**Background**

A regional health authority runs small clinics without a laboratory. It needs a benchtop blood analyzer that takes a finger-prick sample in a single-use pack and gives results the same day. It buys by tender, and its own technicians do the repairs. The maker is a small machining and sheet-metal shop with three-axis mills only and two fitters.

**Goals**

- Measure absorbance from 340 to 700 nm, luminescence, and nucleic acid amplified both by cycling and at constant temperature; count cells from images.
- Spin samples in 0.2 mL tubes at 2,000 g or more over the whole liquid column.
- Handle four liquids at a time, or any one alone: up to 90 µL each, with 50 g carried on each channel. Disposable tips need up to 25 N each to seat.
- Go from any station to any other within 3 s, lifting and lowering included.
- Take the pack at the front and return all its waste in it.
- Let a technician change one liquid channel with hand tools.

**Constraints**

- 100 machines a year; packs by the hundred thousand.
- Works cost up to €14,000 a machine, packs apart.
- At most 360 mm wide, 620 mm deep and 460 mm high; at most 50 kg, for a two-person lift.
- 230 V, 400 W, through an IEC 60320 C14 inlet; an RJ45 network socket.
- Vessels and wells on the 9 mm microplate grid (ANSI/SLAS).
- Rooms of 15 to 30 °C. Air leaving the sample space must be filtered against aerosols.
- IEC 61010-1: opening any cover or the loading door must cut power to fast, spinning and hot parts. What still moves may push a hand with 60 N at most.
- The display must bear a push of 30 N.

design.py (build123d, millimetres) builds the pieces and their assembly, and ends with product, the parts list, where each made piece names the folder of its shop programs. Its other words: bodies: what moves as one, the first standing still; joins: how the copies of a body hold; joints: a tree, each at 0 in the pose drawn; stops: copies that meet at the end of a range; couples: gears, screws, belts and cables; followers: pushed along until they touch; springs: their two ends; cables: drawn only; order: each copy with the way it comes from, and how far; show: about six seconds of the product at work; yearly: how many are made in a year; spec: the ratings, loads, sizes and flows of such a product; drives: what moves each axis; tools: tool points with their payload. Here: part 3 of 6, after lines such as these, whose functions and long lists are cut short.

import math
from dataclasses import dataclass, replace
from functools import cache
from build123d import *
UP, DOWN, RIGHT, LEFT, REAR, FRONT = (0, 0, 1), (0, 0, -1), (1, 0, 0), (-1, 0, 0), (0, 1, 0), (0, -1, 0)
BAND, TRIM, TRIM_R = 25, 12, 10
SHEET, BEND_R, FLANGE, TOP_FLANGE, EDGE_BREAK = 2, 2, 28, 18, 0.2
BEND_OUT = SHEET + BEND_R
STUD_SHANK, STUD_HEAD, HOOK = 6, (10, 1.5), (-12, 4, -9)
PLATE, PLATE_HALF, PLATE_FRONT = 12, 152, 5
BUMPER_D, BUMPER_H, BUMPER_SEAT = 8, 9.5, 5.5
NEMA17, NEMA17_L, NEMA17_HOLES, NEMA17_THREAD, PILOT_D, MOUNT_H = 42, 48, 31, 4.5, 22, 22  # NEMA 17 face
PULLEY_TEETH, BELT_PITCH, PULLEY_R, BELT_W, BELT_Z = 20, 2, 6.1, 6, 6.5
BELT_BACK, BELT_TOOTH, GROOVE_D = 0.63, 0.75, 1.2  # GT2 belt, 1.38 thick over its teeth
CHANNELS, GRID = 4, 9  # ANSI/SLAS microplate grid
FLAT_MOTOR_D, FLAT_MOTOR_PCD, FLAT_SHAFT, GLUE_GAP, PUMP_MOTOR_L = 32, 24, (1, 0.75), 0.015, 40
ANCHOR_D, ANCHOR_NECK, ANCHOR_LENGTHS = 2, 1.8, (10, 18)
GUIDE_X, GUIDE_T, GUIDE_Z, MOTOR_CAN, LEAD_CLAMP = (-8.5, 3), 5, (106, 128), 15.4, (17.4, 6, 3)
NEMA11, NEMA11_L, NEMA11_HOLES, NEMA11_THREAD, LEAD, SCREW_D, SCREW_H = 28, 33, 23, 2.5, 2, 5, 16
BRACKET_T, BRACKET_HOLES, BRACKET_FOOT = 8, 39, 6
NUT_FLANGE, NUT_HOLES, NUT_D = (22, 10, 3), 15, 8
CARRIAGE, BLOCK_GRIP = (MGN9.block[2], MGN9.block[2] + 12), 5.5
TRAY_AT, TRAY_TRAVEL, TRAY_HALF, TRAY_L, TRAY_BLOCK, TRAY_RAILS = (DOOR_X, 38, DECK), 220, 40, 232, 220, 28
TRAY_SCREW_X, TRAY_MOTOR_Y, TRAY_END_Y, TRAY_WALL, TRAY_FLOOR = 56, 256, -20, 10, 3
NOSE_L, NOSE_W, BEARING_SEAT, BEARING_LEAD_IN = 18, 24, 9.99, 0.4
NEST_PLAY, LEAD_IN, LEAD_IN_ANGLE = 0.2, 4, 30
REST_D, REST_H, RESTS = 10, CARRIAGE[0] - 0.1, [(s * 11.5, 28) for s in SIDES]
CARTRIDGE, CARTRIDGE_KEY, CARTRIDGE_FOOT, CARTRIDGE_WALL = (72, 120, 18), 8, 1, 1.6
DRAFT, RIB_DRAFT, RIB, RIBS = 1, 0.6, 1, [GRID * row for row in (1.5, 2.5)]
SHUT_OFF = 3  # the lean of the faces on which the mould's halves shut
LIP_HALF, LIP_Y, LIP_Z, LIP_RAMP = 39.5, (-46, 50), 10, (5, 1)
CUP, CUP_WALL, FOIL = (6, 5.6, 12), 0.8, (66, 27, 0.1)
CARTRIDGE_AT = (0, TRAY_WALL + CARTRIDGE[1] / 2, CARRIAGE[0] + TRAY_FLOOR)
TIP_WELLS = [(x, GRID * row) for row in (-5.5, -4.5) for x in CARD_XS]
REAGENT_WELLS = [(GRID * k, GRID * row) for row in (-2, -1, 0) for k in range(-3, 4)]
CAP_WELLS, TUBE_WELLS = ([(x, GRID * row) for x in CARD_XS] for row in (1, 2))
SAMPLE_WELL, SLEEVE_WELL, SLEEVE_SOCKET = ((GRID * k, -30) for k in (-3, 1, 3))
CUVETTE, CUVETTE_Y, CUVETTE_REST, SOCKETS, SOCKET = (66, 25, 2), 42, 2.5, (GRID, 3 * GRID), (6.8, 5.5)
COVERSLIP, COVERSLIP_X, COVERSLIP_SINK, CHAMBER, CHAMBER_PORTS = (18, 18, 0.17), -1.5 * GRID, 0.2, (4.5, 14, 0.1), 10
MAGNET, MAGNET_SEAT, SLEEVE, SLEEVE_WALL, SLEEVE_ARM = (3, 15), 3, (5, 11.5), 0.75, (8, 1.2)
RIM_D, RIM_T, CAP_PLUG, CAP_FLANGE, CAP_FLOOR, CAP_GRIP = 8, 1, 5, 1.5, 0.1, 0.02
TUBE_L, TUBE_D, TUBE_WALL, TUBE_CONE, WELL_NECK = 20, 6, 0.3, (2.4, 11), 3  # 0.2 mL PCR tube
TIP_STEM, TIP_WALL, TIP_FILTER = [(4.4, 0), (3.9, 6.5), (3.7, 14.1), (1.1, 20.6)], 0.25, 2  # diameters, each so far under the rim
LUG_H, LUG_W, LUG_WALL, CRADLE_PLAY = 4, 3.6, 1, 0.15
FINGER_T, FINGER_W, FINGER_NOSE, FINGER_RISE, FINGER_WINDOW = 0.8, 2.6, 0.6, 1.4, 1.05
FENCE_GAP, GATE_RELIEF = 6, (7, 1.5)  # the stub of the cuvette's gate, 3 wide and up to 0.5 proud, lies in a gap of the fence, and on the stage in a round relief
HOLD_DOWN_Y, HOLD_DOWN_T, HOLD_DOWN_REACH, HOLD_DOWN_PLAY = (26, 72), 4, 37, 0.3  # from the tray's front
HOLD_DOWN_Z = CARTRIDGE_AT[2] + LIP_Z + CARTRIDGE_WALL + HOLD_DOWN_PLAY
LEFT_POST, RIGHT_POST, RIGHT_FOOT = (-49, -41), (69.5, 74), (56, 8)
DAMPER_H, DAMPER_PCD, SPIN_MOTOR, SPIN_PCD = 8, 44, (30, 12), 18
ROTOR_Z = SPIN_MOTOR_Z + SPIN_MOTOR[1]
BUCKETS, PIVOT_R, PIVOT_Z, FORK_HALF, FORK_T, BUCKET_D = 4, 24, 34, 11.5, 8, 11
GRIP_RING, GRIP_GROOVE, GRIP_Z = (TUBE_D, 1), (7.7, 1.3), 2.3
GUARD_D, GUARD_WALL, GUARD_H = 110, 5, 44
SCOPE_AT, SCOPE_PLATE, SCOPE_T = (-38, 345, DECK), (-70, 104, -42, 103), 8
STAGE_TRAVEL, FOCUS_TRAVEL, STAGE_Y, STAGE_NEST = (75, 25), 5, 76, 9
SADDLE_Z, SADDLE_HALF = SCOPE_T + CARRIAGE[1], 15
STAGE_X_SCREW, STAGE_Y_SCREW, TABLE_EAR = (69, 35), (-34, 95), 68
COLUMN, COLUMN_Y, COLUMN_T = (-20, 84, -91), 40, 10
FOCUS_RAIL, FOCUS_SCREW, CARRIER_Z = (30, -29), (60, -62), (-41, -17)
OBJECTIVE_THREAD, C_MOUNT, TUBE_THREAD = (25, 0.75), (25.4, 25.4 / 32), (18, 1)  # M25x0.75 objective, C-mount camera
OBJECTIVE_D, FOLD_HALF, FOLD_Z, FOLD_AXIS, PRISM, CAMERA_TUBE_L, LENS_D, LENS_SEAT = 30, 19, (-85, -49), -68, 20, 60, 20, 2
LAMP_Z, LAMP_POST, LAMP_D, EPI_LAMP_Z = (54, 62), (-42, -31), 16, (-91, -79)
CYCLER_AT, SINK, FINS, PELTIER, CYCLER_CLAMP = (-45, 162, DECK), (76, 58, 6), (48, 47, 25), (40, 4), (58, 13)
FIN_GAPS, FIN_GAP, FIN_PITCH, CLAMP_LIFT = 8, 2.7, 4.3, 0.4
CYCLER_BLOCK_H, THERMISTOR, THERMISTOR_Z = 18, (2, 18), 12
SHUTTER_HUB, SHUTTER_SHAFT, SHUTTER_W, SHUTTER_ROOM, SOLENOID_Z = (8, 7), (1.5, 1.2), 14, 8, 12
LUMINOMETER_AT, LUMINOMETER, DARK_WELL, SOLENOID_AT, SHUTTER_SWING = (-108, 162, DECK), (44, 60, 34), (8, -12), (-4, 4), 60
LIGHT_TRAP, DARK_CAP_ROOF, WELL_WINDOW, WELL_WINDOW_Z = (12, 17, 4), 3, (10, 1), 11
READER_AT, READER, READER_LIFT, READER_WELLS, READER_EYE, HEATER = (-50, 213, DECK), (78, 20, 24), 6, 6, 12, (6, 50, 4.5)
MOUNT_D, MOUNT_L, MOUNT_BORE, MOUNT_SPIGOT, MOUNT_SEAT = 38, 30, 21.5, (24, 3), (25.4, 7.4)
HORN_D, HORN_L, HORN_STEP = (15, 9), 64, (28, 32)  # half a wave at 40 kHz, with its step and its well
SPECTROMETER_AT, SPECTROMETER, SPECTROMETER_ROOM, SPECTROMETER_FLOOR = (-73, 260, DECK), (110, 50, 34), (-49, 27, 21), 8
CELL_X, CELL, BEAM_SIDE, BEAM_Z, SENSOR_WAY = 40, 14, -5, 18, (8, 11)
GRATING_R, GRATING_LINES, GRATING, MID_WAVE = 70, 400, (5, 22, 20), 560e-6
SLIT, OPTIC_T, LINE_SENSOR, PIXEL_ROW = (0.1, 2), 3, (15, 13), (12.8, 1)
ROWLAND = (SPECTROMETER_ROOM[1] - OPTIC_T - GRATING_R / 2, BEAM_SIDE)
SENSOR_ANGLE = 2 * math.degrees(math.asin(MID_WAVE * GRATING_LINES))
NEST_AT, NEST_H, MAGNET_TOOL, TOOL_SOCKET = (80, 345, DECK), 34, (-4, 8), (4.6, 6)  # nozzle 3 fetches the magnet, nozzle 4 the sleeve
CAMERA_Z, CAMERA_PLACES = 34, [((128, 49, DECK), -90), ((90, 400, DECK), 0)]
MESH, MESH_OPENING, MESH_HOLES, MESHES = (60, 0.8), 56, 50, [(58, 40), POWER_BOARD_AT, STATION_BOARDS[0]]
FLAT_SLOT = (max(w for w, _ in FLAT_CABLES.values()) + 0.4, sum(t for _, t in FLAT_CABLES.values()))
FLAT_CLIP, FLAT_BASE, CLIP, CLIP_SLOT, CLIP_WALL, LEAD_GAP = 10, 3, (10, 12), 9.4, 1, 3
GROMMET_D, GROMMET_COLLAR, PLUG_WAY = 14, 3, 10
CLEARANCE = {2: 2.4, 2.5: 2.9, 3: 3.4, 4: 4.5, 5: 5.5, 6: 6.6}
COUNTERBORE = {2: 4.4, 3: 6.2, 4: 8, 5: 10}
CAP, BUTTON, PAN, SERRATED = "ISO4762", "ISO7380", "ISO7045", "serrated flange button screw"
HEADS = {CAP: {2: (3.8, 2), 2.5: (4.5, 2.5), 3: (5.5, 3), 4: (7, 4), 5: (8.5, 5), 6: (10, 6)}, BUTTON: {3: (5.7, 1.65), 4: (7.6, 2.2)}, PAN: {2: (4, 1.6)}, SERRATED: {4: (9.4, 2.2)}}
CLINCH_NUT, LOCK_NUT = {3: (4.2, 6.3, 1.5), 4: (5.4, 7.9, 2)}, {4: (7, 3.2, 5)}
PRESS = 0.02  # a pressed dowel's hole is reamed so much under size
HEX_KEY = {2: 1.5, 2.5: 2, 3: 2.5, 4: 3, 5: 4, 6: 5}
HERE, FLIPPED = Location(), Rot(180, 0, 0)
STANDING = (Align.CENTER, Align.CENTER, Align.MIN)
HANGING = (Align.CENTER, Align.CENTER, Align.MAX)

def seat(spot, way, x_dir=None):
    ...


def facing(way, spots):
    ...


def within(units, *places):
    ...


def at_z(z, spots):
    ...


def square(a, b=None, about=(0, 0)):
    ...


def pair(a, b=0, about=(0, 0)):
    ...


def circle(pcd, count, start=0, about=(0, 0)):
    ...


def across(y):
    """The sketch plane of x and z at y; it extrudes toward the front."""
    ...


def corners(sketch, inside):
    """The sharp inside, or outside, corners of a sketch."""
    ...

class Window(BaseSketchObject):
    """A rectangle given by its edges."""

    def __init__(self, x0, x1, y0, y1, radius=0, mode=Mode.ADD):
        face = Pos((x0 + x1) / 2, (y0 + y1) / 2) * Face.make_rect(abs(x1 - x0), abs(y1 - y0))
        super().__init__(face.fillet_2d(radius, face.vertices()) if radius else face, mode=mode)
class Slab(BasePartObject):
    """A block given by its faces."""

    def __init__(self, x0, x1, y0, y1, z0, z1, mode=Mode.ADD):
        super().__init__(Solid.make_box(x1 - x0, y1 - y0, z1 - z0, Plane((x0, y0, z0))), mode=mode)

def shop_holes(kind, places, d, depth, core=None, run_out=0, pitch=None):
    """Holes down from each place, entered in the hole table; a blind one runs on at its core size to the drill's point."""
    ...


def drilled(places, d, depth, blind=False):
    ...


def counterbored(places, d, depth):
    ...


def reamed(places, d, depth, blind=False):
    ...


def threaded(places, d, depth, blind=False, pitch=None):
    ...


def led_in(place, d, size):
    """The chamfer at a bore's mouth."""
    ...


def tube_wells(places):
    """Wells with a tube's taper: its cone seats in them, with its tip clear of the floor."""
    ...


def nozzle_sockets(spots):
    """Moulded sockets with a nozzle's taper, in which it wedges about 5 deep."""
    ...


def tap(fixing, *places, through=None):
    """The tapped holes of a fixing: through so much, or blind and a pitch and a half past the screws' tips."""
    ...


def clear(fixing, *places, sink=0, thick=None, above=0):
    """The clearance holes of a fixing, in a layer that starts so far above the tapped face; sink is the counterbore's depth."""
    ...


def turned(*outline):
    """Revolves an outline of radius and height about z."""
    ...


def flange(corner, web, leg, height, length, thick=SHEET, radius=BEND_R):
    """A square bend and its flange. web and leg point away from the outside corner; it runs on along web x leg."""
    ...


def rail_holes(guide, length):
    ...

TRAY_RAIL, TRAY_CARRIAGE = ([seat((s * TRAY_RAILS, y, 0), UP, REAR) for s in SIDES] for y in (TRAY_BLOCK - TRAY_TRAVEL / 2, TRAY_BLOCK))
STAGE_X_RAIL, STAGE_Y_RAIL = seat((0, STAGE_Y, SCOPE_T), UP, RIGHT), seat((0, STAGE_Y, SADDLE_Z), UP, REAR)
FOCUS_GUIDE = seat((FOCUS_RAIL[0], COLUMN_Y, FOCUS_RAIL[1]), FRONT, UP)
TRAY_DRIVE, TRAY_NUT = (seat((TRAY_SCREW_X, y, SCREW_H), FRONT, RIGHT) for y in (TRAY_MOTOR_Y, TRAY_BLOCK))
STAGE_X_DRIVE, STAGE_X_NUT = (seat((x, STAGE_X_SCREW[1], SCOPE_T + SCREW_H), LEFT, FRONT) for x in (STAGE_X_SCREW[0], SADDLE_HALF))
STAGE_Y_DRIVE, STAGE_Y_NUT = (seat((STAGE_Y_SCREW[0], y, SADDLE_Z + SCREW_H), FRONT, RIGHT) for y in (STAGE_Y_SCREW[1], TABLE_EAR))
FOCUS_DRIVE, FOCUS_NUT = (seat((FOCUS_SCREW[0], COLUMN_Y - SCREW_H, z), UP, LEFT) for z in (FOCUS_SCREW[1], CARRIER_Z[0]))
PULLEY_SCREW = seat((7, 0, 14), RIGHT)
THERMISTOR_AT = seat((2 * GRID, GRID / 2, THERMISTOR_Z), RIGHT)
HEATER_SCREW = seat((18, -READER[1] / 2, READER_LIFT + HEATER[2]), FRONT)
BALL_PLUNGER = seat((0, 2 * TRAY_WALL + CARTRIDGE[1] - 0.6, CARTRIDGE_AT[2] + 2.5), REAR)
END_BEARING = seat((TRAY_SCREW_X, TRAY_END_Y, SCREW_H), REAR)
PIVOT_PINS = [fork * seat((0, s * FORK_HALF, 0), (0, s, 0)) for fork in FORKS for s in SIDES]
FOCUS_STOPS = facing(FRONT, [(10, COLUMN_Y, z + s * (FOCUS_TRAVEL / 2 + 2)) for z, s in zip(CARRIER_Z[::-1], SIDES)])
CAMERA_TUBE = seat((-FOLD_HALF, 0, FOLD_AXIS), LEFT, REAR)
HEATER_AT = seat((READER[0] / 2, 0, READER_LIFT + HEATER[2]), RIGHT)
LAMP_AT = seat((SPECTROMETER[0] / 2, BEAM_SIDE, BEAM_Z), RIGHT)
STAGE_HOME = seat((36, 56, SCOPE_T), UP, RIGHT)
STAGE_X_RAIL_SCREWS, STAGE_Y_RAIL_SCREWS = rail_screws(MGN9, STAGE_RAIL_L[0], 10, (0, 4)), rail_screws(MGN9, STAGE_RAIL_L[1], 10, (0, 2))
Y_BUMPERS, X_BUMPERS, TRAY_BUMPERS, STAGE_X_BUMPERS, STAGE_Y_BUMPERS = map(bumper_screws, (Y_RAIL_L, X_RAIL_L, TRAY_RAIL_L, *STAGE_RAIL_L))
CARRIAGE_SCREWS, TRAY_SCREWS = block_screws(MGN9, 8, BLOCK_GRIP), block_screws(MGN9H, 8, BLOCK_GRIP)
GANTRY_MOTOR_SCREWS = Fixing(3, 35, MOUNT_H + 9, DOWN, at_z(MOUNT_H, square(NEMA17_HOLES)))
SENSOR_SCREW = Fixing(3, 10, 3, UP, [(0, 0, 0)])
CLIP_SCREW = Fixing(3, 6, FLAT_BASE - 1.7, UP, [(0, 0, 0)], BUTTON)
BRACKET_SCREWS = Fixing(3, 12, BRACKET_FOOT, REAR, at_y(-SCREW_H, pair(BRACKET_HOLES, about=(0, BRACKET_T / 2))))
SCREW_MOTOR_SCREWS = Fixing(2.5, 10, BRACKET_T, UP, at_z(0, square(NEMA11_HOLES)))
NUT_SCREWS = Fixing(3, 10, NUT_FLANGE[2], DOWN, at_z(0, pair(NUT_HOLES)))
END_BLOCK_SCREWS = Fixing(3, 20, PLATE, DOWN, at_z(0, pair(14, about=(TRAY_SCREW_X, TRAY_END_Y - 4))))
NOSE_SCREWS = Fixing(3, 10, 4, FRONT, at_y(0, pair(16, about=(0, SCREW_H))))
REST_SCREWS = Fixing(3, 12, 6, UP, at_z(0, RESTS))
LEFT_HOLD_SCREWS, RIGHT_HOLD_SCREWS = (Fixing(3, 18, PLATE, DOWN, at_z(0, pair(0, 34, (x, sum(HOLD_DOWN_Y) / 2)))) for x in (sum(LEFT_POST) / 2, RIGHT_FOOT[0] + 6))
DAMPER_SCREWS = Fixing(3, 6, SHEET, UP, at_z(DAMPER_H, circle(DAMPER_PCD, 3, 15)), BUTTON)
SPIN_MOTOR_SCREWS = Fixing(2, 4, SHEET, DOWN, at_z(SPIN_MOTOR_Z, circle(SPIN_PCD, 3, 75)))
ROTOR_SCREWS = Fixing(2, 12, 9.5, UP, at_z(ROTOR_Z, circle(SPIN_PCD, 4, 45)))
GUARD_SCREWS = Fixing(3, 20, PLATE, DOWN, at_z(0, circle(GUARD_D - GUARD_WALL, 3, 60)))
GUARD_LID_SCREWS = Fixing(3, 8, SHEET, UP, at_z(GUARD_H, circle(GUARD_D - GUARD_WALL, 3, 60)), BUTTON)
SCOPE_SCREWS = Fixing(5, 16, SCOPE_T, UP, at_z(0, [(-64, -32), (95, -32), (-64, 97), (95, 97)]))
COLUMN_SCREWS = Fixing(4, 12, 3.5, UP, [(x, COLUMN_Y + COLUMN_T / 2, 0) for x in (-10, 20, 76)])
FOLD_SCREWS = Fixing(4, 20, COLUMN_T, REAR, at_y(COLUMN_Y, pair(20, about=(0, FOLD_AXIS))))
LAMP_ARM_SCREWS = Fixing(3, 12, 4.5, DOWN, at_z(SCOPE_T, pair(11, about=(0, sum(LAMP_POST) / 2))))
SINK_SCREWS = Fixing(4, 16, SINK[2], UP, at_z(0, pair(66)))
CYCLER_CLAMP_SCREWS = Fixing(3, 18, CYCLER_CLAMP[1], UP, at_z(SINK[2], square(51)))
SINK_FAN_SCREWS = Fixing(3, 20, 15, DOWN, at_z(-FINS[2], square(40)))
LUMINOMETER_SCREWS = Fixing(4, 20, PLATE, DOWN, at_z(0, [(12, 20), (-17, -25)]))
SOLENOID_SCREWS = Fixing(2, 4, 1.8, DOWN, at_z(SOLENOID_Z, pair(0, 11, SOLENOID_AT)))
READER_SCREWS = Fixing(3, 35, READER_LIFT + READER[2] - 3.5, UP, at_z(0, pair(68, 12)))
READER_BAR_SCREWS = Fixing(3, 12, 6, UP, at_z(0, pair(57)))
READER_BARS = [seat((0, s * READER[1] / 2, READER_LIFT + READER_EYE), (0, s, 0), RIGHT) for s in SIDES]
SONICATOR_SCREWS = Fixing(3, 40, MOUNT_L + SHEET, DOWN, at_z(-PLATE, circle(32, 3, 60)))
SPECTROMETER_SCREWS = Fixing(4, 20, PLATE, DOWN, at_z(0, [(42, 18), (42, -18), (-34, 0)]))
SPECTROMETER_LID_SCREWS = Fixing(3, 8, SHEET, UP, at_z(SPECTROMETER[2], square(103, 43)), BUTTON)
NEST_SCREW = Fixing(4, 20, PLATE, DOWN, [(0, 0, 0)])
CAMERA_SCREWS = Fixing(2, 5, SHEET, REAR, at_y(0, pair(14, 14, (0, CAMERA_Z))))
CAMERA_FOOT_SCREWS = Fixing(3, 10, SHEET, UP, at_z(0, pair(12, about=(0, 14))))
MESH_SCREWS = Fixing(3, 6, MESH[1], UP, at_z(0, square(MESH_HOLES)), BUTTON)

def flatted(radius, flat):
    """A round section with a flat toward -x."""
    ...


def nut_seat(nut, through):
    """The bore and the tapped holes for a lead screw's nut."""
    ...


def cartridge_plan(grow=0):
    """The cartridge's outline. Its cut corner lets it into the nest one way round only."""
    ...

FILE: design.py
def make_tray():
    low, top = CARRIAGE
    nest = Pos(0, CARTRIDGE_AT[1] + NEST_PLAY, top - LEAD_IN) * cartridge_plan(NEST_PLAY)
    with BuildPart() as tray:
        with BuildSketch(Plane.XY.offset(low)) as plan:
            Window(-TRAY_HALF, TRAY_HALF, 0, TRAY_L)
            Window(0, TRAY_SCREW_X + 13, TRAY_BLOCK - 12, TRAY_BLOCK)
            fillet(corners(plan, inside=True), 3.2)
        extrude(amount=top - low)
        # nest of the cartridge, with a lead-in all round
        extrude(nest, amount=top - LEAD_IN - CARTRIDGE_AT[2], dir=DOWN, mode=Mode.SUBTRACT)
        extrude(nest, amount=LEAD_IN, dir=UP, taper=-LEAD_IN_ANGLE, mode=Mode.SUBTRACT)
        with BuildSketch(Plane.XY.offset(top)):  # way for the ball plunger and its key
            Window(-6, 6, BALL_PLUNGER.position.Y, TRAY_L + 5, 3.2)
        extrude(amount=CARTRIDGE_AT[2] - top, mode=Mode.SUBTRACT)
        clear(TRAY_SCREWS, *TRAY_CARRIAGE, sink=top - low - BLOCK_GRIP)
        nut_seat(TRAY_NUT, 12)
        tap(NOSE_SCREWS)
        threaded([BALL_PLUNGER], 4, TRAY_WALL - 1)
    return tray.part


def make_tray_rest():
    """The tray runs just clear of it, and bears on it under the tip rows when tips are pressed on."""
    r = REST_D / 2
    with BuildPart() as rest:
        turned((0, 0), (r, 0), (r, REST_H - 0.5), (r - 0.5, REST_H), (0, REST_H))
        clear(replace(REST_SCREWS, spots=[(0, 0, 0)]), sink=REST_H - REST_SCREWS.grip)
    return rest.part


def make_tray_nose():
    """A ramp that presses the door down ahead of the tray."""
    low, top = CARRIAGE
    with BuildPart() as nose:
        with BuildSketch(Plane.YZ) as side:
            Polygon((-NOSE_L, top), (-NOSE_L, top - 4), (-2, low), (0, low), (0, top), align=None)
            fillet(side.vertices().group_by(Axis.X)[0], 1.5)
        extrude(amount=NOSE_W / 2, both=True)
        clear(NOSE_SCREWS, sink=NOSE_L - NOSE_SCREWS.grip)
    return nose.part


def make_end_block():
    with BuildPart() as block:
        with BuildSketch(across(TRAY_END_Y)):
            Window(TRAY_SCREW_X - 11, TRAY_SCREW_X + 11, 0, SCREW_H + 8)
        extrude(amount=8)
        drilled([END_BEARING], 7, 8)
        shop_holes("bore", [END_BEARING], BEARING_SEAT, 4)  # 623 bearing, pressed
        led_in(END_BEARING, BEARING_SEAT, BEARING_LEAD_IN)
        tap(END_BLOCK_SCREWS)
    return block.part


def make_hold_down_left():
    """As the tray runs in, the cartridge's lip passes under it, and so no nozzle can lift the cartridge."""
    with BuildPart() as block:
        with BuildSketch(across(HOLD_DOWN_Y[1])):
            Window(*LEFT_POST, 0, HOLD_DOWN_Z)
            Window(LEFT_POST[0], -HOLD_DOWN_REACH, HOLD_DOWN_Z, HOLD_DOWN_Z + HOLD_DOWN_T)
        extrude(amount=HOLD_DOWN_Y[1] - HOLD_DOWN_Y[0])
        tap(LEFT_HOLD_SCREWS)
    return block.part


def make_hold_down_right():
    """It reaches round the way of the tray's screw and nut to the cartridge's other lip."""
    with BuildPart() as block:
        with BuildSketch(across(HOLD_DOWN_Y[1])):
            Window(RIGHT_FOOT[0], RIGHT_POST[1], 0, RIGHT_FOOT[1])
            Window(*RIGHT_POST, 0, HOLD_DOWN_Z)
            Window(HOLD_DOWN_REACH, RIGHT_POST[1], HOLD_DOWN_Z, HOLD_DOWN_Z + HOLD_DOWN_T)
        extrude(amount=HOLD_DOWN_Y[1] - HOLD_DOWN_Y[0])
        tap(RIGHT_HOLD_SCREWS, through=RIGHT_FOOT[1])
    return block.part


@dataclass(frozen=True)
class Cradle:
    """Places on the cartridge's top for like things. rim is their width between the fingers and high its upper edge; stem hangs between the lugs, in a closed well if that has a depth."""

    places: list
    rim: float
    high: float
    stem: float = 0
    well: float = 0

    def fingers(self):
        return within(self.places, HERE, Rot(0, 0, 180))


def on_top(spots, turn=0):
    return [Location((x, y, CARTRIDGE[2]), (0, 0, turn)) for x, y in spots]


CRADLES = [
    Cradle(on_top(TIP_WELLS), RIM_D, LUG_H + RIM_T, TIP_STEM[0][0], CARTRIDGE[2] - CUP_WALL),
    Cradle(on_top([*TUBE_WELLS, SAMPLE_WELL]), RIM_D, LUG_H + RIM_T, TUBE_D),
    Cradle(on_top(CAP_WELLS), SOCKET[0], LUG_H + CAP_FLANGE, TUBE_D - 2 * TUBE_WALL),
    Cradle(on_top([SLEEVE_WELL]), 0, 0, SLEEVE[0], SLEEVE[1] - LUG_H + 1),
    Cradle(on_top([SLEEVE_SOCKET], 90), SLEEVE_ARM[0], LUG_H + SLEEVE_ARM[1], TIP_STEM[0][0]),  # these fingers also keep the sleeve's arm from swinging
    Cradle(on_top([(sum(SOCKETS) / 2, CUVETTE_Y)], 90), CUVETTE[1], CUVETTE_REST + CUVETTE[2])]


def snap_finger(cradle):
    """A finger whose nose lies over the rim at 45 degrees, and the window through which the mould's core forms that nose. The core's sides and back lean, to shut on the cavity."""
    face, low, top = cradle.rim / 2 + CRADLE_PLAY, -CARTRIDGE_WALL, cradle.high + FINGER_RISE
    lean, shut, back = (top - low) * math.tan(math.radians(DRAFT)), math.tan(math.radians(SHUT_OFF)), face - FINGER_WINDOW
    root, neck, nose = (face + lean / 2, low), (face, cradle.high - 0.1), (face - FINGER_NOSE, cradle.high - 0.1 + FINGER_NOSE)
    behind = [(0, nose[1]), (0, low)] if cradle.stem and not cradle.well else [(back + nose[1] * shut, nose[1]), (back, 0), (back, low)]
    shapes, root_half = [], FINGER_W / 2 + (top - low) * shut
    for outline in ([root, (face + FINGER_T + lean, low), (face + FINGER_T, top), (face + 0.1, top), nose, neck], [root, neck, nose, *behind]):
        with BuildPart() as shape:
            with BuildSketch(Plane.XZ):
                Polygon(*outline, align=None)
            extrude(amount=FINGER_W, both=True)
            with BuildSketch(Plane.YZ):
                Polygon((-root_half, low), (root_half, low), (FINGER_W / 2, top), (-FINGER_W / 2, top), align=None)
            extrude(amount=cradle.rim, both=True, mode=Mode.INTERSECT)
        shapes.append(shape.part)
    return shapes


def cradle_bore(cradle):
    """The room for the stem: a well that narrows to its floor, or a hole that widens downward, where the core shuts on the cavity between the lugs."""
    r, deep = cradle.stem / 2 + CRADLE_PLAY, LUG_H + (cradle.well or CARTRIDGE_WALL)
    slope = deep * math.tan(math.radians(RIB_DRAFT if cradle.well else SHUT_OFF))
    with BuildPart() as bore:
        with Locations((0, 0, LUG_H)):
            Cone(r - slope if cradle.well else r + slope, r, deep, align=HANGING)
    return bore.part


def make_cartridge():
    """A single-use shell with reagent cups under a foil. Used tips and the sleeve go back into their closed wells, and leave with it.
    The tips' wells and the ribs stand on the tray, and carry the force that seats tips and caps."""
    top, half, (mouth, floor, deep) = CARTRIDGE[2], CARTRIDGE[0] / 2 - CARTRIDGE_WALL, CUP
    foot, waist = Pos(0, 0, CARTRIDGE_FOOT) * cartridge_plan(-0.05), Pos(0, 0, LIP_Z) * cartridge_plan(0.05)
    inside, ends = cartridge_plan(-CARTRIDGE_WALL), [-CARTRIDGE[1], *RIBS, CARTRIDGE[1]]
    with BuildPart() as cartridge:
        extrude(waist, amount=top - LIP_Z, dir=UP, taper=DRAFT)
        loft([foot, waist])
        extrude(foot, amount=CARTRIDGE_FOOT, dir=DOWN, taper=LEAD_IN_ANGLE)
        with BuildSketch(Plane.YZ):  # lips for the hold-downs, with a ramp at the end that goes in first
            Window(*LIP_Y, LIP_Z, LIP_Z + CARTRIDGE_WALL)
            with Locations((LIP_Y[1], LIP_Z + CARTRIDGE_WALL)):
                Polygon((0, 0), (-LIP_RAMP[0], 0), (0, -LIP_RAMP[1]), align=None, mode=Mode.SUBTRACT)
        extrude(amount=LIP_HALF, both=True)
        for front, rear in zip(ends, ends[1:]):  # cored out between the ribs
            with BuildPart(mode=Mode.SUBTRACT) as cell:
                with BuildSketch():
                    add(inside)
                    Window(-half, half, front + RIB / 2, rear - RIB / 2, 1.5, mode=Mode.INTERSECT)
                extrude(amount=top - CARTRIDGE_WALL, taper=RIB_DRAFT)
                fillet(cell.edges().group_by(Axis.Z)[-1], 0.4)
        with Locations(*on_top(REAGENT_WELLS)):
            Cone(floor / 2 + CUP_WALL, mouth / 2 + CUP_WALL, deep + CUP_WALL, align=HANGING)
            Cone(floor / 2, mouth / 2, deep, align=HANGING, mode=Mode.SUBTRACT)
        with BuildPart():  # fence round the cuvette, with a ledge, and gaps for its fingers and for the stub of its gate
            with BuildSketch(Plane.XY.offset(top)):
                with Locations((0, CUVETTE_Y)):
                    RectangleRounded(CUVETTE[0] + 2.6, CUVETTE[1] + 2.6, 4.8)
            extrude(amount=CUVETTE_REST + CUVETTE[2], taper=DRAFT)
            for grow, low in ((-0.7, top), (0.3, top + CUVETTE_REST)):
                with BuildSketch(Plane.XY.offset(low)):
                    with Locations((0, CUVETTE_Y)):
                        RectangleRounded(CUVETTE[0] + 2 * grow, CUVETTE[1] + 2 * grow, 3.5 + grow)
                extrude(amount=CUVETTE_REST, mode=Mode.SUBTRACT)
            with BuildSketch(Plane.XY.offset(top)):
                with Locations((sum(SOCKETS) / 2, CUVETTE_Y)):
                    Rectangle(FENCE_GAP, 2 * CUVETTE[1])
                with Locations((CUVETTE[0] / 2, CUVETTE_Y)):
                    Rectangle(FENCE_GAP, FENCE_GAP)
            extrude(amount=2 * CUVETTE_REST, taper=-DRAFT, mode=Mode.SUBTRACT)
        for cradle in CRADLES:
            r = cradle.stem / 2 + CRADLE_PLAY
            if cradle.stem:
                with BuildSketch(*cradle.places):
                    Rectangle(LUG_W, 2 * (r + LUG_WALL))
                extrude(amount=LUG_H, taper=DRAFT)
                bore = cradle_bore(cradle)
                with Locations(*cradle.places):
                    if cradle.well:
                        wall = r + CUP_WALL - LUG_H * math.tan(math.radians(RIB_DRAFT))
                        Cone(wall - cradle.well * math.tan(math.radians(RIB_DRAFT)), wall, cradle.well + CUP_WALL, align=HANGING)
                    add(bore, mode=Mode.SUBTRACT)
            if cradle.rim:
                finger, window = snap_finger(cradle)
                with Locations(*cradle.fingers()):
                    add(finger)
                    add(window, mode=Mode.SUBTRACT)
    return cartridge.part


def make_cuvette():
    """Two counting chambers, shut from below by a coverslip. Each fills from its inlet by capillary action, and the objective looks through the glass."""
    thick, (width, length, deep) = CUVETTE[2], CHAMBER
    chambers = pair(GRID, about=(COVERSLIP_X, 0))
    with BuildPart() as cuvette:
        with BuildSketch():
            RectangleRounded(*CUVETTE[:2], 3.5)
        extrude(amount=thick)
        with Locations((COVERSLIP_X, 0)):
            Box(COVERSLIP[0] + 0.4, COVERSLIP[1] + 0.4, COVERSLIP_SINK, align=STANDING, mode=Mode.SUBTRACT)
        with BuildSketch(Plane.XY.offset(COVERSLIP_SINK)):
            with Locations(*chambers):
                SlotOverall(length, width, rotation=90)
        extrude(amount=deep, mode=Mode.SUBTRACT)
        for side, mouth in ((-1, 2.6), (1, 1.6)):  # inlets that take a tip's end, and vents
            with Locations(*[(x, side * CHAMBER_PORTS / 2, 0) for x, _ in chambers]):
                Cone(0.6, mouth / 2, thick, align=STANDING, mode=Mode.SUBTRACT)
        nozzle_sockets([(x, 0, thick) for x in SOCKETS])
    return cuvette.part


def make_sleeve():
    """Single-use. One nozzle holds it by its socket and the next dips the magnet into it: beads gather on it, and fall off when the magnet is drawn out."""
    (d, length), (width, thick), taper = SLEEVE, SLEEVE_ARM, 0.15
    with BuildPart() as sleeve:
        with BuildSketch():
            with Locations((GRID, 0)):
                SlotCenterToCenter(2 * GRID, width)
        extrude(amount=thick)
        Cone(d / 2 - taper, d / 2, length, align=HANGING)
        with Locations((0, 0, thick)):
            Cone(d / 2 - taper - SLEEVE_WALL, d / 2 - SLEEVE_WALL, length + thick - SLEEVE_WALL, align=HANGING, mode=Mode.SUBTRACT)
        nozzle_sockets([(2 * GRID, 0, SLEEVE_WALL)])
    return sleeve.part


# ---------------------------------------------------------------- centrifuge

def make_spin_plate():
    with BuildPart() as plate:
        with BuildSketch(Plane.XY.offset(DAMPER_H)):
            Circle(DAMPER_PCD / 2 + 6)
            Circle(PLUG_WAY / 2, mode=Mode.SUBTRACT)
        extrude(amount=SHEET)
        clear(DAMPER_SCREWS)
        clear(SPIN_MOTOR_SCREWS)
    return plate.part


def make_rotor():
    """One bucket to each pole pair of the motor: a standing field holds any of them under the loading port."""
    low, top, reach, slot = PIVOT_Z - FORK_T / 2, PIVOT_Z + FORK_T / 2, PIVOT_R + 4, BUCKET_D / 2 + 0.2
    with BuildPart() as rotor:
        with BuildSketch(Plane.XY.offset(low)) as plan:
            with PolarLocations(0, BUCKETS):
                Window(0, reach, -FORK_HALF, FORK_HALF)
            fillet(corners(plan, inside=False), 2)
            with PolarLocations(0, BUCKETS):
                Window(PIVOT_R - 9.5, reach + 5, -slot, slot, 2.2, mode=Mode.SUBTRACT)
            fillet(corners(plan, inside=True), 3.2)
        extrude(amount=FORK_T)
        with BuildSketch(Plane.XY.offset(ROTOR_Z)):
            Circle(13)
        extrude(amount=low - ROTOR_Z)
        reamed([Pos(0, 0, top)], 6, top - ROTOR_Z)
        clear(ROTOR_SCREWS, sink=top - ROTOR_Z - ROTOR_SCREWS.grip)
        reamed(PIVOT_PINS, 2 - PRESS, FORK_HALF - slot)
    return rotor.part


def make_bucket():
    """z = 0 is its pivot; the solid foot swings it out. An O-ring in its mouth holds the tube with about 5 N while a tip is drawn out of the cap."""
    r, top = BUCKET_D / 2, FORK_T / 2
    with BuildPart() as bucket:
        turned((0, -20), (3.3, -20), (4.3, -19), (4.3, -top), (r, -top), (r, top - 0.3), (r - 0.3, top), (0, top))
        drilled([Pos(0, 0, top)], TUBE_D + 0.2, TUBE_L - 1, blind=True)
        with Locations((0, 0, GRIP_Z)):
            Cylinder(GRIP_GROOVE[0] / 2, GRIP_GROOVE[1], mode=Mode.SUBTRACT)
        reamed([seat((0, r, 0), REAR)], 2.05, BUCKET_D)
    return bucket.part


def make_guard():
    with BuildPart() as guard:
        turned((GUARD_D / 2 - GUARD_WALL, 0), (GUARD_D / 2, 0), (GUARD_D / 2, GUARD_H), (GUARD_D / 2 - GUARD_WALL, GUARD_H))
        tap(GUARD_SCREWS)
        tap(GUARD_LID_SCREWS)
        for x, y in circle(GUARD_D, 6, 30):  # cooling vents
            drilled([seat((x, y, 10), (x, y, 0))], 6, GUARD_WALL + 1)
    return guard.part


def make_guard_lid():
    with BuildPart() as lid:
        with BuildSketch(Plane.XY.offset(GUARD_H)):
            Circle(GUARD_D / 2 + 1.5)
            with Locations((PIVOT_R, 0)):  # loading port, wide enough for the stripper
                Circle(12, mode=Mode.SUBTRACT)
        extrude(amount=SHEET)
        clear(GUARD_LID_SCREWS)
    return lid.part


# ---------------------------------------------------------------- microscope

def make_scope_plate():
    with BuildPart() as plate:
        with BuildSketch():
            Window(*SCOPE_PLATE, 4)
            Circle(OBJECTIVE_D / 2 + 0.5, mode=Mode.SUBTRACT)
        extrude(amount=SCOPE_T)
        clear(SCOPE_SCREWS)
        clear(COLUMN_SCREWS, sink=SCOPE_T - COLUMN_SCREWS.grip)
        clear(LAMP_ARM_SCREWS, sink=SCOPE_T - LAMP_ARM_SCREWS.grip)
        for fixing, place in ((STAGE_X_RAIL_SCREWS, STAGE_X_RAIL), (STAGE_X_BUMPERS, STAGE_X_RAIL), (BRACKET_SCREWS, STAGE_X_DRIVE), (SENSOR_SCREW, STAGE_HOME)):
            tap(fixing, place, through=SCOPE_T)
    return plate.part


def make_saddle():
    thick, (x, y) = CARRIAGE[1] - CARRIAGE[0], STAGE_Y_SCREW
    with BuildPart() as saddle:
        with BuildSketch(Plane.XY.offset(SADDLE_Z - thick)) as plan:
            Window(-SADDLE_HALF, SADDLE_HALF, STAGE_X_SCREW[1] - 13, STAGE_Y + 37)
            Window(x - BRACKET_HOLES / 2 - 4, 0, y - BRACKET_T - 3, y + 3)
            fillet(corners(plan, inside=True), 5.5)
        extrude(amount=thick)
        clear(CARRIAGE_SCREWS, STAGE_X_RAIL, sink=thick - CARRIAGE_SCREWS.grip)
        for fixing, place in ((STAGE_Y_RAIL_SCREWS, STAGE_Y_RAIL), (STAGE_Y_BUMPERS, STAGE_Y_RAIL), (BRACKET_SCREWS, STAGE_Y_DRIVE)):
            tap(fixing, place, through=thick)
        nut_seat(STAGE_X_NUT, 2 * SADDLE_HALF)
    return saddle.part


def make_stage_table():
    low, top = (SADDLE_Z + z for z in CARRIAGE)
    with BuildPart() as table:
        with BuildSketch(Plane.XY.offset(low)) as plan:
            with Locations((STAGE_NEST, 0)):
                RectangleRounded(CUVETTE[0] + 10, CUVETTE[1] + 9, 4)
            Window(-12, 12, 0, STAGE_Y + 10)
            Window(STAGE_Y_SCREW[0] - 13, 0, TABLE_EAR - 12, TABLE_EAR)
            fillet(corners(plan, inside=True), 3.2)
            with Locations((STAGE_NEST, 0)):
                RectangleRounded(CUVETTE[0] - 8, CUVETTE[1] - 6, 3.2, mode=Mode.SUBTRACT)
        extrude(amount=top - low)
        with BuildSketch(Plane.XY.offset(top)):  # thin under the lamp
            Window(-CUVETTE[0], CUVETTE[0], -CUVETTE[1], 26)
        extrude(amount=-6, mode=Mode.SUBTRACT)
        with BuildSketch(Plane.XY.offset(low + 2)):  # nest of the cuvette; at the stage's loading end it lies clear of the lamp arm
            with Locations((STAGE_NEST, 0)):
                RectangleRounded(CUVETTE[0] + 0.4, CUVETTE[1] + 0.4, 3.2)
            with Locations((STAGE_NEST + CUVETTE[0] / 2 + GATE_RELIEF[1] - GATE_RELIEF[0] / 2, 0)):  # relief for the stub of the cuvette's gate
                Circle(GATE_RELIEF[0] / 2)
        extrude(amount=top - low, mode=Mode.SUBTRACT)
        clear(CARRIAGE_SCREWS, STAGE_Y_RAIL, sink=top - low - CARRIAGE_SCREWS.grip)
        nut_seat(STAGE_Y_NUT, 12)
    return table.part


def make_column():
    with BuildPart() as column:
        with BuildSketch(across(COLUMN_Y)):
            Window(*COLUMN, 0)
        extrude(amount=-COLUMN_T)
        tap(STAGE_Y_RAIL_SCREWS, FOCUS_GUIDE, through=COLUMN_T)
        tap(BRACKET_SCREWS, FOCUS_DRIVE, through=COLUMN_T)
        clear(FOLD_SCREWS)
        reamed(FOCUS_STOPS, 4 - PRESS, COLUMN_T)
        tap(COLUMN_SCREWS)
    return column.part


def make_objective_carrier():
    low, top = CARRIER_Z
    face = COLUMN_Y - CARRIAGE[0]
    with BuildPart() as carrier:
        with BuildSketch(Plane.XY.offset(low)) as plan:
            Window(-16, 16, -16, face)
            fillet(plan.vertices().group_by(Axis.Y)[0], 10)
            Window(0, FOCUS_SCREW[0] + 13, COLUMN_Y - CARRIAGE[1], face)
            fillet(corners(plan, inside=True), 3.2)
        extrude(amount=top - low)
        threaded([Pos(0, 0, top)], OBJECTIVE_THREAD[0], top - low, pitch=OBJECTIVE_THREAD[1])
        clear(CARRIAGE_SCREWS, FOCUS_GUIDE, sink=CARRIAGE[1] - CARRIAGE[0] - CARRIAGE_SCREWS.grip)
        nut_seat(FOCUS_NUT, top - low)
    return carrier.part


def make_fold_block():
    """The lamp in its floor shines up through the dichroic mirror and the objective; the stains' light is turned aside to the camera."""
    low, top = FOLD_Z
    with BuildPart() as block:
        with BuildSketch(Plane.XY.offset(low)):
            Window(-FOLD_HALF, FOLD_HALF, -FOLD_HALF, COLUMN_Y)
        extrude(amount=top - low)
        with BuildSketch(Plane.XY.offset(top)):  # room for the mirror
            RectangleRounded(PRISM + 6, PRISM + 6, 4.2)
        extrude(amount=FOLD_AXIS - PRISM / 2 - top, mode=Mode.SUBTRACT)
        drilled([seat((0, 0, low), DOWN)], LAMP_D + 0.1, FOLD_AXIS - PRISM / 2 - low)
        threaded([CAMERA_TUBE], TUBE_THREAD[0], FOLD_HALF - PRISM / 2 - 3, pitch=TUBE_THREAD[1])
        tap(FOLD_SCREWS)
    return block.part


def make_camera_tube():
    """z = 0 is its shoulder on the fold block; the tube lens lies its focal length ahead of the camera's sensor."""
    a, c, end = TUBE_THREAD[0] / 2, C_MOUNT[0] / 2, CAMERA_TUBE_L
    with BuildPart() as tube:
        turned((0, -6), (a - 0.7, -6), (a, -5.3), (a, -2), (a - 0.8, -2), (a - 0.8, 0), (14.5, 0), (14.5, end), (c - 0.7, end), (c - 0.7, end + 1.5), (c, end + 1.5), (c, end + 4), (c - 0.5, end + 4.5), (0, end + 4.5))
        drilled([Pos(0, 0, end + 4.5)], 13, end + 10.5)
        counterbored([Pos(0, 0, end + 4.5)], LENS_D + 0.1, end + 4.5 - LENS_SEAT)
    return tube.part


def make_lamp_arm():
    with BuildPart() as arm:
        with BuildSketch(Plane.YZ) as side:
            Window(*LAMP_POST, SCOPE_T, LAMP_Z[1])
            Window(LAMP_POST[0], LAMP_D / 2 + 3, *LAMP_Z)
            fillet(corners(side, inside=True), 4.2)
        extrude(amount=LAMP_D / 2 + 2, both=True)
        drilled([Pos(0, 0, LAMP_Z[1])], LAMP_D + 0.1, LAMP_Z[1] - LAMP_Z[0])
        tap(LAMP_ARM_SCREWS)
    return arm.part


# ---------------------------------------------------------------- other stations

def make_heat_sink():
    with BuildPart() as sink:
        Box(*SINK, align=STANDING)
        with BuildSketch():
            Rectangle(*FINS[:2])
            with GridLocations(FIN_PITCH, 1, FIN_GAPS, 1):
                Rectangle(FIN_GAP, SINK[1], mode=Mode.SUBTRACT)
        extrude(amount=-FINS[2])
        clear(SINK_SCREWS)
        tap(CYCLER_CLAMP_SCREWS, through=SINK[2])
        tap(SINK_FAN_SCREWS)
    return sink.part


def make_cycler_block():
    """Tubes are cycled capped, with oil from the cartridge on the reaction, so it needs no heated lid."""
    with BuildPart() as block:
        with BuildSketch():
            RectangleRounded(PELTIER[0], PELTIER[0], 3)
        extrude(amount=3)
        with BuildSketch():
            RectangleRounded(4 * GRID, 3 * GRID, 3)
        extrude(amount=CYCLER_BLOCK_H)
        tube_wells([Pos(GRID * (i - 1.5), GRID * j, CYCLER_BLOCK_H) for i in range(4) for j in (-1, 0, 1)])
        drilled([THERMISTOR_AT], THERMISTOR[0] + 0.1, THERMISTOR[1], blind=True)
    return block.part


def make_cycler_clamp():
    """It stands clear of the sink, so that its screws press the block on the Peltier module."""
    size, top = CYCLER_CLAMP
    with BuildPart() as clamp:
        with BuildSketch(Plane.XY.offset(SINK[2] + CLAMP_LIFT)):
            RectangleRounded(size, size, 3)
            RectangleRounded(4 * GRID + 1, 3 * GRID + 1, 3.2, mode=Mode.SUBTRACT)
        extrude(amount=top - CLAMP_LIFT)
        with BuildSketch(Plane.XY.offset(SINK[2])):  # room for the Peltier module, and a way for its leads
            Rectangle(PELTIER[0] + 0.4, PELTIER[0] + 0.4)
            with Locations(*square(PELTIER[0] - 1.6)):
                Circle(2.2)
            Window(8, 16, -size, 0)
        extrude(amount=PELTIER[1] + 3, mode=Mode.SUBTRACT)
        clear(CYCLER_CLAMP_SCREWS, above=CLAMP_LIFT)
    return clamp.part


def make_dark_box():
    """The dark cap shuts the well from above."""
    top, (inner, outer, deep) = LUMINOMETER[2], LIGHT_TRAP
    reach, shut = math.dist(DARK_WELL, SOLENOID_AT), math.degrees(math.atan2(DARK_WELL[1] - SOLENOID_AT[1], DARK_WELL[0] - SOLENOID_AT[0]))
    with BuildPart() as box:
        with BuildSketch():
            RectangleRounded(*LUMINOMETER[:2], 4)
        extrude(amount=top)
        with BuildSketch(Plane.XY.offset(top)):  # groove for the cap's skirt
            with Locations(DARK_WELL):
                Circle(outer / 2)
                Circle(inner / 2, mode=Mode.SUBTRACT)
        extrude(amount=-deep, mode=Mode.SUBTRACT)
        with BuildSketch():  # room in which the shutter swings
            with BuildLine():
                swing = CenterArc(SOLENOID_AT, reach, shut - SHUTTER_SWING, SHUTTER_SWING)
                Polyline(swing @ 1, SOLENOID_AT, swing @ 0)
            make_face()
            offset(amount=SHUTTER_W / 2 + 1)
        extrude(amount=SHUTTER_ROOM, mode=Mode.SUBTRACT)
        drilled([Pos(*DARK_WELL, top)], TUBE_D + 0.3, top - SHUTTER_ROOM)
        counterbored([Pos(*DARK_WELL, top)], RIM_D + 0.5, 2)
        counterbored([seat((*DARK_WELL, SHUTTER_ROOM), DOWN)], WELL_WINDOW[0] + 0.1, WELL_WINDOW_Z + WELL_WINDOW[1] - SHUTTER_ROOM)
        counterbored([Pos(*SOLENOID_AT, top)], 16.5, top - SOLENOID_Z)
        drilled([seat((*SOLENOID_AT, SHUTTER_ROOM), DOWN)], 4, SOLENOID_Z - SHUTTER_ROOM)
        clear(SOLENOID_SCREWS, sink=SOLENOID_Z - SHUTTER_ROOM - SOLENOID_SCREWS.grip)
        tap(LUMINOMETER_SCREWS)
    return box.part


def make_dark_cap():
    """A nozzle lifts it by its socket while the next one loads the tube. Its skirt stands on the floor of the box's groove; z = 0 is the box's top."""
    inner, outer, deep = LIGHT_TRAP
    r, top = outer / 2 - 0.5, 10
    with BuildPart() as cap:
        turned((0, -deep), (r - 0.4, -deep), (r, 0.4 - deep), (r, DARK_CAP_ROOF), (4, DARK_CAP_ROOF), (4, top), (0, top))
        drilled([Pos(0, 0, top)], TOOL_SOCKET[0], TOOL_SOCKET[1], blind=True)
        counterbored([seat((0, 0, -deep), DOWN)], inner + 1, deep + 1.5)
    return cap.part


def make_shutter():
    """It slides on the flat of the solenoid's shaft, and retaining compound holds it there."""
    reach, (hub, high) = math.dist(DARK_WELL, SOLENOID_AT), SHUTTER_HUB
    with BuildPart() as shutter:
        with BuildSketch():
            with Locations((reach / 2, 0)):
                SlotCenterToCenter(reach, SHUTTER_W)
        extrude(amount=1.5)
        Cylinder(hub / 2, high, align=STANDING)
        drilled([Pos(0, 0, high)], 2 * SHUTTER_SHAFT[1], high)
        extrude(flatted(*[size + GLUE_GAP for size in SHUTTER_SHAFT]), amount=high, dir=UP, mode=Mode.SUBTRACT)
    return shutter.part


def make_reader_block():
    low, top = READER_LIFT, READER_LIFT + READER[2]
    wells = [GRID * (k - (READER_WELLS - 1) / 2) for k in range(READER_WELLS)]
    with BuildPart() as block:
        with BuildSketch(Plane.XY.offset(low)):
            Rectangle(*READER[:2])
        extrude(amount=READER[2])
        tube_wells([Pos(x, 0, top) for x in wells])
        clear(READER_SCREWS, sink=top - READER_SCREWS.grip, above=low)
        drilled([READER_BARS[0] * Pos(x, 0) for x in wells], 2.5, READER[1])  # light paths
        tap(READER_BAR_SCREWS, READER_BARS[0], through=READER[1])
        drilled([HEATER_AT], HEATER[0] + 0.1, HEATER[1], blind=True)
        threaded([HEATER_SCREW], 3, (READER[1] - HEATER[0]) / 2 + 0.5)
    return block.part


def make_reader_spacer():
    with BuildPart() as spacer:
        Cylinder(4, READER_LIFT, align=STANDING)
        drilled([Pos(0, 0, READER_LIFT)], CLEARANCE[3], READER_LIFT)
    return spacer.part


def make_horn():
    """While it works, the nozzle that brought the capped tube presses it into the well's taper with 10 N."""
    big, small = (d / 2 for d in HORN_D)
    with BuildPart() as horn:
        turned((0, -8), (2.4, -8), (3, -7.4), (3, -2), (2.3, -2), (2.3, 0), (big, 0), (big, HORN_STEP[0]), (small, HORN_STEP[1]), (small, HORN_L), (0, HORN_L))
        tube_wells([Pos(0, 0, HORN_L)])
        drilled([seat((big, 0, 4), RIGHT)], 3, 2 * big)  # for a pin spanner
    return horn.part


def make_transducer_mount():
    """It hangs under the deck, and holds the transducer by the flange at its node between two O-rings: no metal joins the two. z = 0 is the deck's underside."""
    r, spigot, high = MOUNT_D / 2, MOUNT_SPIGOT[0] / 2 - 0.05, MOUNT_SPIGOT[1]
    with BuildPart() as mount:
        turned((0, -MOUNT_L), (r - 0.3, -MOUNT_L), (r, 0.3 - MOUNT_L), (r, 0), (spigot, 0), (spigot, high - 0.4), (spigot - 0.4, high), (0, high))
        shop_holes("bore", [seat((0, 0, -MOUNT_L), DOWN)], MOUNT_BORE, MOUNT_L + high)
        counterbored([seat((0, 0, -MOUNT_L), DOWN)], *MOUNT_SEAT)
        clear(SONICATOR_SCREWS, Pos(0, 0, PLATE), thick=MOUNT_L)
    return mount.part


def make_transducer_clamp():
    """Drawn up against the mount, it squeezes each O-ring by an eighth."""
    with BuildPart() as clamp:
        with BuildSketch(Plane.XY.offset(-MOUNT_L)):
            Circle(MOUNT_D / 2 + 2)
            Circle(MOUNT_BORE / 2, mode=Mode.SUBTRACT)
        extrude(amount=-SHEET)
        clear(SONICATOR_SCREWS, Pos(0, 0, PLATE), above=MOUNT_L)
    return clamp.part

def make_spectrometer():
    """The sample is read through the tip, which the nozzle holds in the beam."""
    x0, x1, half = SPECTROMETER_ROOM
    top = SPECTROMETER[2]
    with BuildPart() as body:
        with BuildSketch():
            RectangleRounded(*SPECTROMETER[:2], 3)
        extrude(amount=top)
        with BuildSketch(Plane.XY.offset(SPECTROMETER_FLOOR)) as room:  # the grating's room, with a slanted wall for the line sensor, and the sample's cell
            Window(x0, x1, -half, half)
            with Locations(Location(ROWLAND, SENSOR_ANGLE)):
                Window(GRATING_R / 2 + OPTIC_T, GRATING_R, -half, half, mode=Mode.SUBTRACT)
            fillet(room.vertices(), 4.2)
            with Locations((CELL_X, BEAM_SIDE)):
                RectangleRounded(CELL, CELL, 4.2)
        extrude(amount=top, mode=Mode.SUBTRACT)
        drilled([LAMP_AT], 4, SPECTROMETER[0] / 2 - x1)
        counterbored([LAMP_AT], 8.1, 6)
        drilled([Pos(*SENSOR_WAY, SPECTROMETER_FLOOR)], PLUG_WAY, SPECTROMETER_FLOOR)
        tap(SPECTROMETER_LID_SCREWS)
        tap(replace(SPECTROMETER_SCREWS, spots=SPECTROMETER_SCREWS.spots[:2]))
        tap(replace(SPECTROMETER_SCREWS, spots=SPECTROMETER_SCREWS.spots[2:]), through=SPECTROMETER_FLOOR)
    return body.part


def make_spectrometer_lid():
    with BuildPart() as lid:
        with BuildSketch(Plane.XY.offset(SPECTROMETER[2])):
            RectangleRounded(SPECTROMETER[0] + 1, SPECTROMETER[1] + 1, 3)
            with Locations((CELL_X, BEAM_SIDE)):
                RectangleRounded(CELL, CELL, 4, mode=Mode.SUBTRACT)
        extrude(amount=SHEET)
        clear(SPECTROMETER_LID_SCREWS)
    return lid.part


def make_tool_nest():
    with BuildPart() as nest:
        turned((0, 0), (7, 0), (7, NEST_H - 0.5), (6.5, NEST_H), (0, NEST_H))
        drilled([Pos(0, 0, NEST_H)], 5.3, MAGNET[1] - MAGNET_SEAT - MAGNET_TOOL[0] + 2, blind=True)
        tap(NEST_SCREW)
    return nest.part


def make_magnet_tool():
    """It holds a rod magnet that goes into the cartridge's sleeve, and never into a sample; z = 0 is the shoulder on which it hangs in its nest."""
    low, top = MAGNET_TOOL
    with BuildPart() as tool:
        turned((0, low), (2.5, low), (2.5, 0), (4, 0), (4, top), (0, top))
        drilled([Pos(0, 0, top)], TOOL_SOCKET[0], TOOL_SOCKET[1], blind=True)
        counterbored([seat((0, 0, low), DOWN)], MAGNET[0] + 0.1, MAGNET_SEAT)
    return tool.part


def make_camera_bracket():
    with BuildPart() as bracket:
        with BuildSketch(across(0)):
            Window(-11, 11, BEND_OUT, CAMERA_Z + 12)
            with Locations((0, CAMERA_Z)):
                Circle(3.5, mode=Mode.SUBTRACT)
        extrude(amount=-SHEET)
        flange((11, 0, 0), UP, REAR, 20, 22)
        clear(CAMERA_SCREWS)
        clear(CAMERA_FOOT_SCREWS)
    return bracket.part


# ---------------------------------------------------------------- bought parts

@cache
def make_screw(head, d, length):
    across_head, high = HEADS[head][d]
    r = across_head / 2
    with BuildPart() as screw:
        crown = [(r, high - 0.1 * d), (r - 0.08 * d, high)] if head == CAP else [(r, 0.4 * high if head == PAN else 0.15 * high), (0.82 * r, 0.68 * high), (0.5 * r, high)]
        turned((0, -length), (0.38 * d, -length), (d / 2, 0.12 * d - length), (d / 2, 0), (r, 0), *crown, (0, high))
        with BuildSketch(Plane.XY.offset(high)):
            RegularPolygon(HEX_KEY[d] / 2 * (1 if head == CAP else 0.8), 6, major_radius=False)
        extrude(amount=-0.55 * high, mode=Mode.SUBTRACT)
    return screw.part


def make_set_screw(d, length):
    with BuildPart() as screw:
        turned((0, -length), (0.38 * d, -length), (d / 2, 0.12 * d - length), (d / 2, 0), (0, 0))
        with BuildSketch():
            RegularPolygon(d / 4, 6, major_radius=False)
        extrude(amount=-d / 2, mode=Mode.SUBTRACT)
    return screw.part


def make_clinch_nut(d):
    shank, body, high = CLINCH_NUT[d]
    with BuildPart() as nut:
        turned((d / 2, -0.9), (shank / 2, -0.9), (shank / 2, 0), (body / 2, 0), (body / 2, high), (d / 2, high))
    return nut.part


def make_lock_nut(d):
    flats, hexagon, high = LOCK_NUT[d]
    with BuildPart() as nut:
        with BuildSketch():
            RegularPolygon(flats / 2, 6, major_radius=False)
        extrude(amount=hexagon)
        Cone(0.47 * flats, 0.42 * flats, high, align=STANDING)
        Cylinder(d / 2, high, align=STANDING, mode=Mode.SUBTRACT)
    return nut.part


def make_lead_clip():
    """Its latch, which opens to lay the cables in, is drawn shut as one piece"""
    with BuildPart() as clip:
        Box(*CLIP, LEAD_GAP + 2 * CLIP_WALL, align=STANDING)
        with Locations((0, 0, CLIP_WALL)):
            Box(CLIP[0], CLIP_SLOT, LEAD_GAP, align=STANDING, mode=Mode.SUBTRACT)
    return clip.part


def make_flat_clip():
    """Its sprung latch, which grips the cables, is drawn shut as one piece"""
    high = FLAT_BASE + FLAT_SLOT[1] + CLIP_WALL
    with BuildPart() as clip:
        Box(FLAT_CLIP, FLAT_CLIP, high, align=STANDING)
        with Locations((0, 0, FLAT_BASE)):
            Box(FLAT_CLIP, *FLAT_SLOT, align=STANDING, mode=Mode.SUBTRACT)
        clear(CLIP_SCREW, sink=high - CLIP_SCREW.grip)
    return clip.part


def make_anchor(length):
    """A grooved pin; z = 0 is the neck in which the spring's hook lies."""
    r, low = ANCHOR_D / 2, ANCHOR_NECK - length
    with BuildPart() as pin:
        turned((0, low), (r - 0.2, low), (r, low + 0.2), (r, -0.4), (r / 2, -0.4), (r / 2, 0.4), (r, 0.4), (r, ANCHOR_NECK), (0, ANCHOR_NECK))
    return pin.part


def make_panel_stud():
    (head, thick), length = STUD_HEAD, TRIM - SHEET + 0.2
    with BuildPart() as stud:
        turned((0, 0), (STUD_SHANK / 2, 0), (STUD_SHANK / 2, length), (head / 2 - 1, length), (head / 2, length + 0.6), (head / 2, length + thick), (0, length + thick))
    return stud.part


def make_mesh():
    """Its woven wire is drawn as bars"""
    size, thick = MESH
    with BuildPart() as screen:
        with BuildSketch() as opening:
            with GridLocations(3, 1, 17, 1):
                Rectangle(2, size)
            Circle(MESH_OPENING / 2, mode=Mode.INTERSECT)
        Box(size, size, thick, align=STANDING)
        extrude(opening.sketch, amount=thick, mode=Mode.SUBTRACT)
        clear(MESH_SCREWS)
    return screen.part


def make_dowel(d, length):
    with BuildPart() as pin:
        Cylinder(d / 2, length, align=STANDING)
        chamfer(pin.edges().filter_by(GeomType.CIRCLE), d / 10)
    return pin.part


def make_ring(outer, inner, height, low=0):
    """Washers, inserts, bearing rings, lenses, lamps and the like."""
    with BuildPart() as ring:
        turned((inner / 2, low), (outer / 2, low), (outer / 2, low + height), (inner / 2, low + height))
    return ring.part


def make_o_ring(inner, cord):
    with BuildPart() as ring:
        Torus((inner + cord) / 2, cord / 2)
    return ring.part


def make_rail(guide, length):
    with BuildPart() as rail:
        with BuildSketch(Plane.YZ):
            Window(-guide.width / 2, guide.width / 2, 0, guide.rail_h)
            with Locations(*pair(guide.width, about=(0, guide.rail_h - 1.6))):
                Rectangle(1.2, 1.2, mode=Mode.SUBTRACT)
        extrude(amount=length / 2, both=True)
        with Locations(*[(x, 0, guide.rail_h) for x in rail_holes(guide, length)]):
            CounterBoreHole(CLEARANCE[guide.screw] / 2, COUNTERBORE[guide.screw] / 2 - 0.1, guide.rail_h - guide.seat, guide.rail_h)
    return rail.part


def make_block(guide):
    length, width, high = guide.block
    with BuildPart() as block:
        with BuildSketch(Plane.YZ):
            Window(-width / 2, width / 2, high / 5, high)
            Window(-guide.width / 2 - 0.05, guide.width / 2 + 0.05, 0, guide.rail_h + 0.05, mode=Mode.SUBTRACT)
            with Locations(*pair(guide.width, about=(0, guide.rail_h - 1.6))):
                Rectangle(1.1, 1.1)
        extrude(amount=length / 2, both=True)
        with Locations(*at_z(high, square(*guide.holes))):
            Hole(guide.screw / 2, guide.thread)
    return block.part


def make_bumper():
    with BuildPart() as bumper:
        turned((1.6, 0), (BUMPER_D / 2, 0), (BUMPER_D / 2, BUMPER_H), (2.9, BUMPER_H), (2.9, BUMPER_SEAT), (1.6, BUMPER_SEAT))
    return bumper.part


def stepper(size, length, fixing, tapped, shaft):
    """A stepper's case; z = 0 is its face."""
    with BuildPart() as case:
        with BuildSketch() as end:
            Rectangle(size, size)
            chamfer(end.vertices(), size / 12)
        extrude(amount=-length)
        Cylinder(PILOT_D / 2, 2, align=STANDING)
        with Locations((0, 0, 2)):
            Hole(shaft / 2 + 0.03, 22)
        with Locations(*[(x, y, 0) for x, y, _ in fixing.spots]):
            Hole(fixing.d / 2, tapped)
    return case.part


def make_gantry_motor():
    return stepper(NEMA17, NEMA17_L, GANTRY_MOTOR_SCREWS, NEMA17_THREAD, 5)


def make_gantry_shaft():
    with BuildPart() as shaft:
        Cylinder(2.5, 39.9, align=STANDING)
        Slab(2, 3, -3, 3, 0, 16, mode=Mode.SUBTRACT)
    return shaft.part


def toothed_wheel(hub):
    with BuildPart() as pulley:
        low, top = BELT_Z - BELT_W / 2 - 0.5, BELT_Z + BELT_W / 2 + 0.5
        turned((2.5, low - 1), (8, low - 1), (8, low), (PULLEY_R, low), (PULLEY_R, top), (8, top), (8, top + hub), (2.5, top + hub))
        with BuildSketch(Plane.XY.offset(low)):
            with PolarLocations(PULLEY_R - BELT_TOOTH + GROOVE_D / 2, PULLEY_TEETH, 180 / PULLEY_TEETH):
                Circle(GROOVE_D / 2)
        extrude(amount=top - low, mode=Mode.SUBTRACT)
        if hub > 1:
            with Locations(PULLEY_SCREW * Pos(0, 0, 1)):
                Hole(1.5, 6.5)
    return pulley.part


def make_pulley():
    return toothed_wheel(8)


def make_idler():
    return toothed_wheel(1)


def make_belt(span):
    """Cut to length, with both ends in its clamp; drawn as a closed loop without teeth"""
    with BuildPart() as belt:
        with BuildSketch(Plane.XY.offset(BELT_Z - BELT_W / 2)):
            with Locations((-span / 2, 0)):
                SlotCenterToCenter(span, 2 * (PULLEY_R + BELT_BACK))
                SlotCenterToCenter(span, 2 * PULLEY_R, mode=Mode.SUBTRACT)
        extrude(amount=BELT_W)
    return belt.part


def make_screw_motor():
    return stepper(NEMA11, NEMA11_L, SCREW_MOTOR_SCREWS, NEMA11_THREAD, SCREW_D)


def make_lead_screw(length, journal=0):
    r = SCREW_D / 2
    with BuildPart() as screw:
        turned((0, -19.9), (r, -19.9), (r, length), *[(1.5 - GLUE_GAP, length), (1.5 - GLUE_GAP, length + journal)] * bool(journal), (0, length + journal))
    return screw.part


def make_lead_nut():
    with BuildPart() as nut:
        with BuildSketch():
            SlotOverall(*NUT_FLANGE[:2])
        extrude(amount=-NUT_FLANGE[2])
        Cylinder(NUT_D / 2, 9, align=STANDING)
        with Locations((0, 0, 9)):
            Hole(SCREW_D / 2 + 0.03, 12)
        with Locations(*NUT_SCREWS.spots):
            Hole(CLEARANCE[3] / 2, NUT_FLANGE[2])
    return nut.part


def make_flat_stator():
    with BuildPart() as stator:
        turned((1.02, 2.4), (2.5, 2.4), (2.5, 0), (FLAT_MOTOR_D / 2, 0), (FLAT_MOTOR_D / 2, -2.8), (13, -2.8), (13, -7), (1.02, -7))
        with Locations(*at_z(0, circle(FLAT_MOTOR_PCD, 3))):
            Hole(1, 2.8)
    return stator.part


def make_flat_rotor():
    with BuildPart() as rotor:
        r, flat = FLAT_SHAFT
        turned((0, 5.1), (r, 5.1), (r, -7.1), (13.3, -7.1), (13.3, -3.1), (15, -3.1), (15, -8.3), (0, -8.3))
        Slab(flat, r, -r, r, 2.5, 5.1, mode=Mode.SUBTRACT)
    return rotor.part


def make_pump_motor():
    with BuildPart() as motor:
        turned((2.03, -3), (3, -3), (3, 0), (8, 0), (8, 12.2), (MOTOR_CAN / 2, 12.5), (MOTOR_CAN / 2, PUMP_MOTOR_L), (0, PUMP_MOTOR_L), (0, 10), (2.03, 10))
        with Locations(*facing(DOWN, at_z(0, pair(11)))):
            Hole(1, 3)
    return motor.part
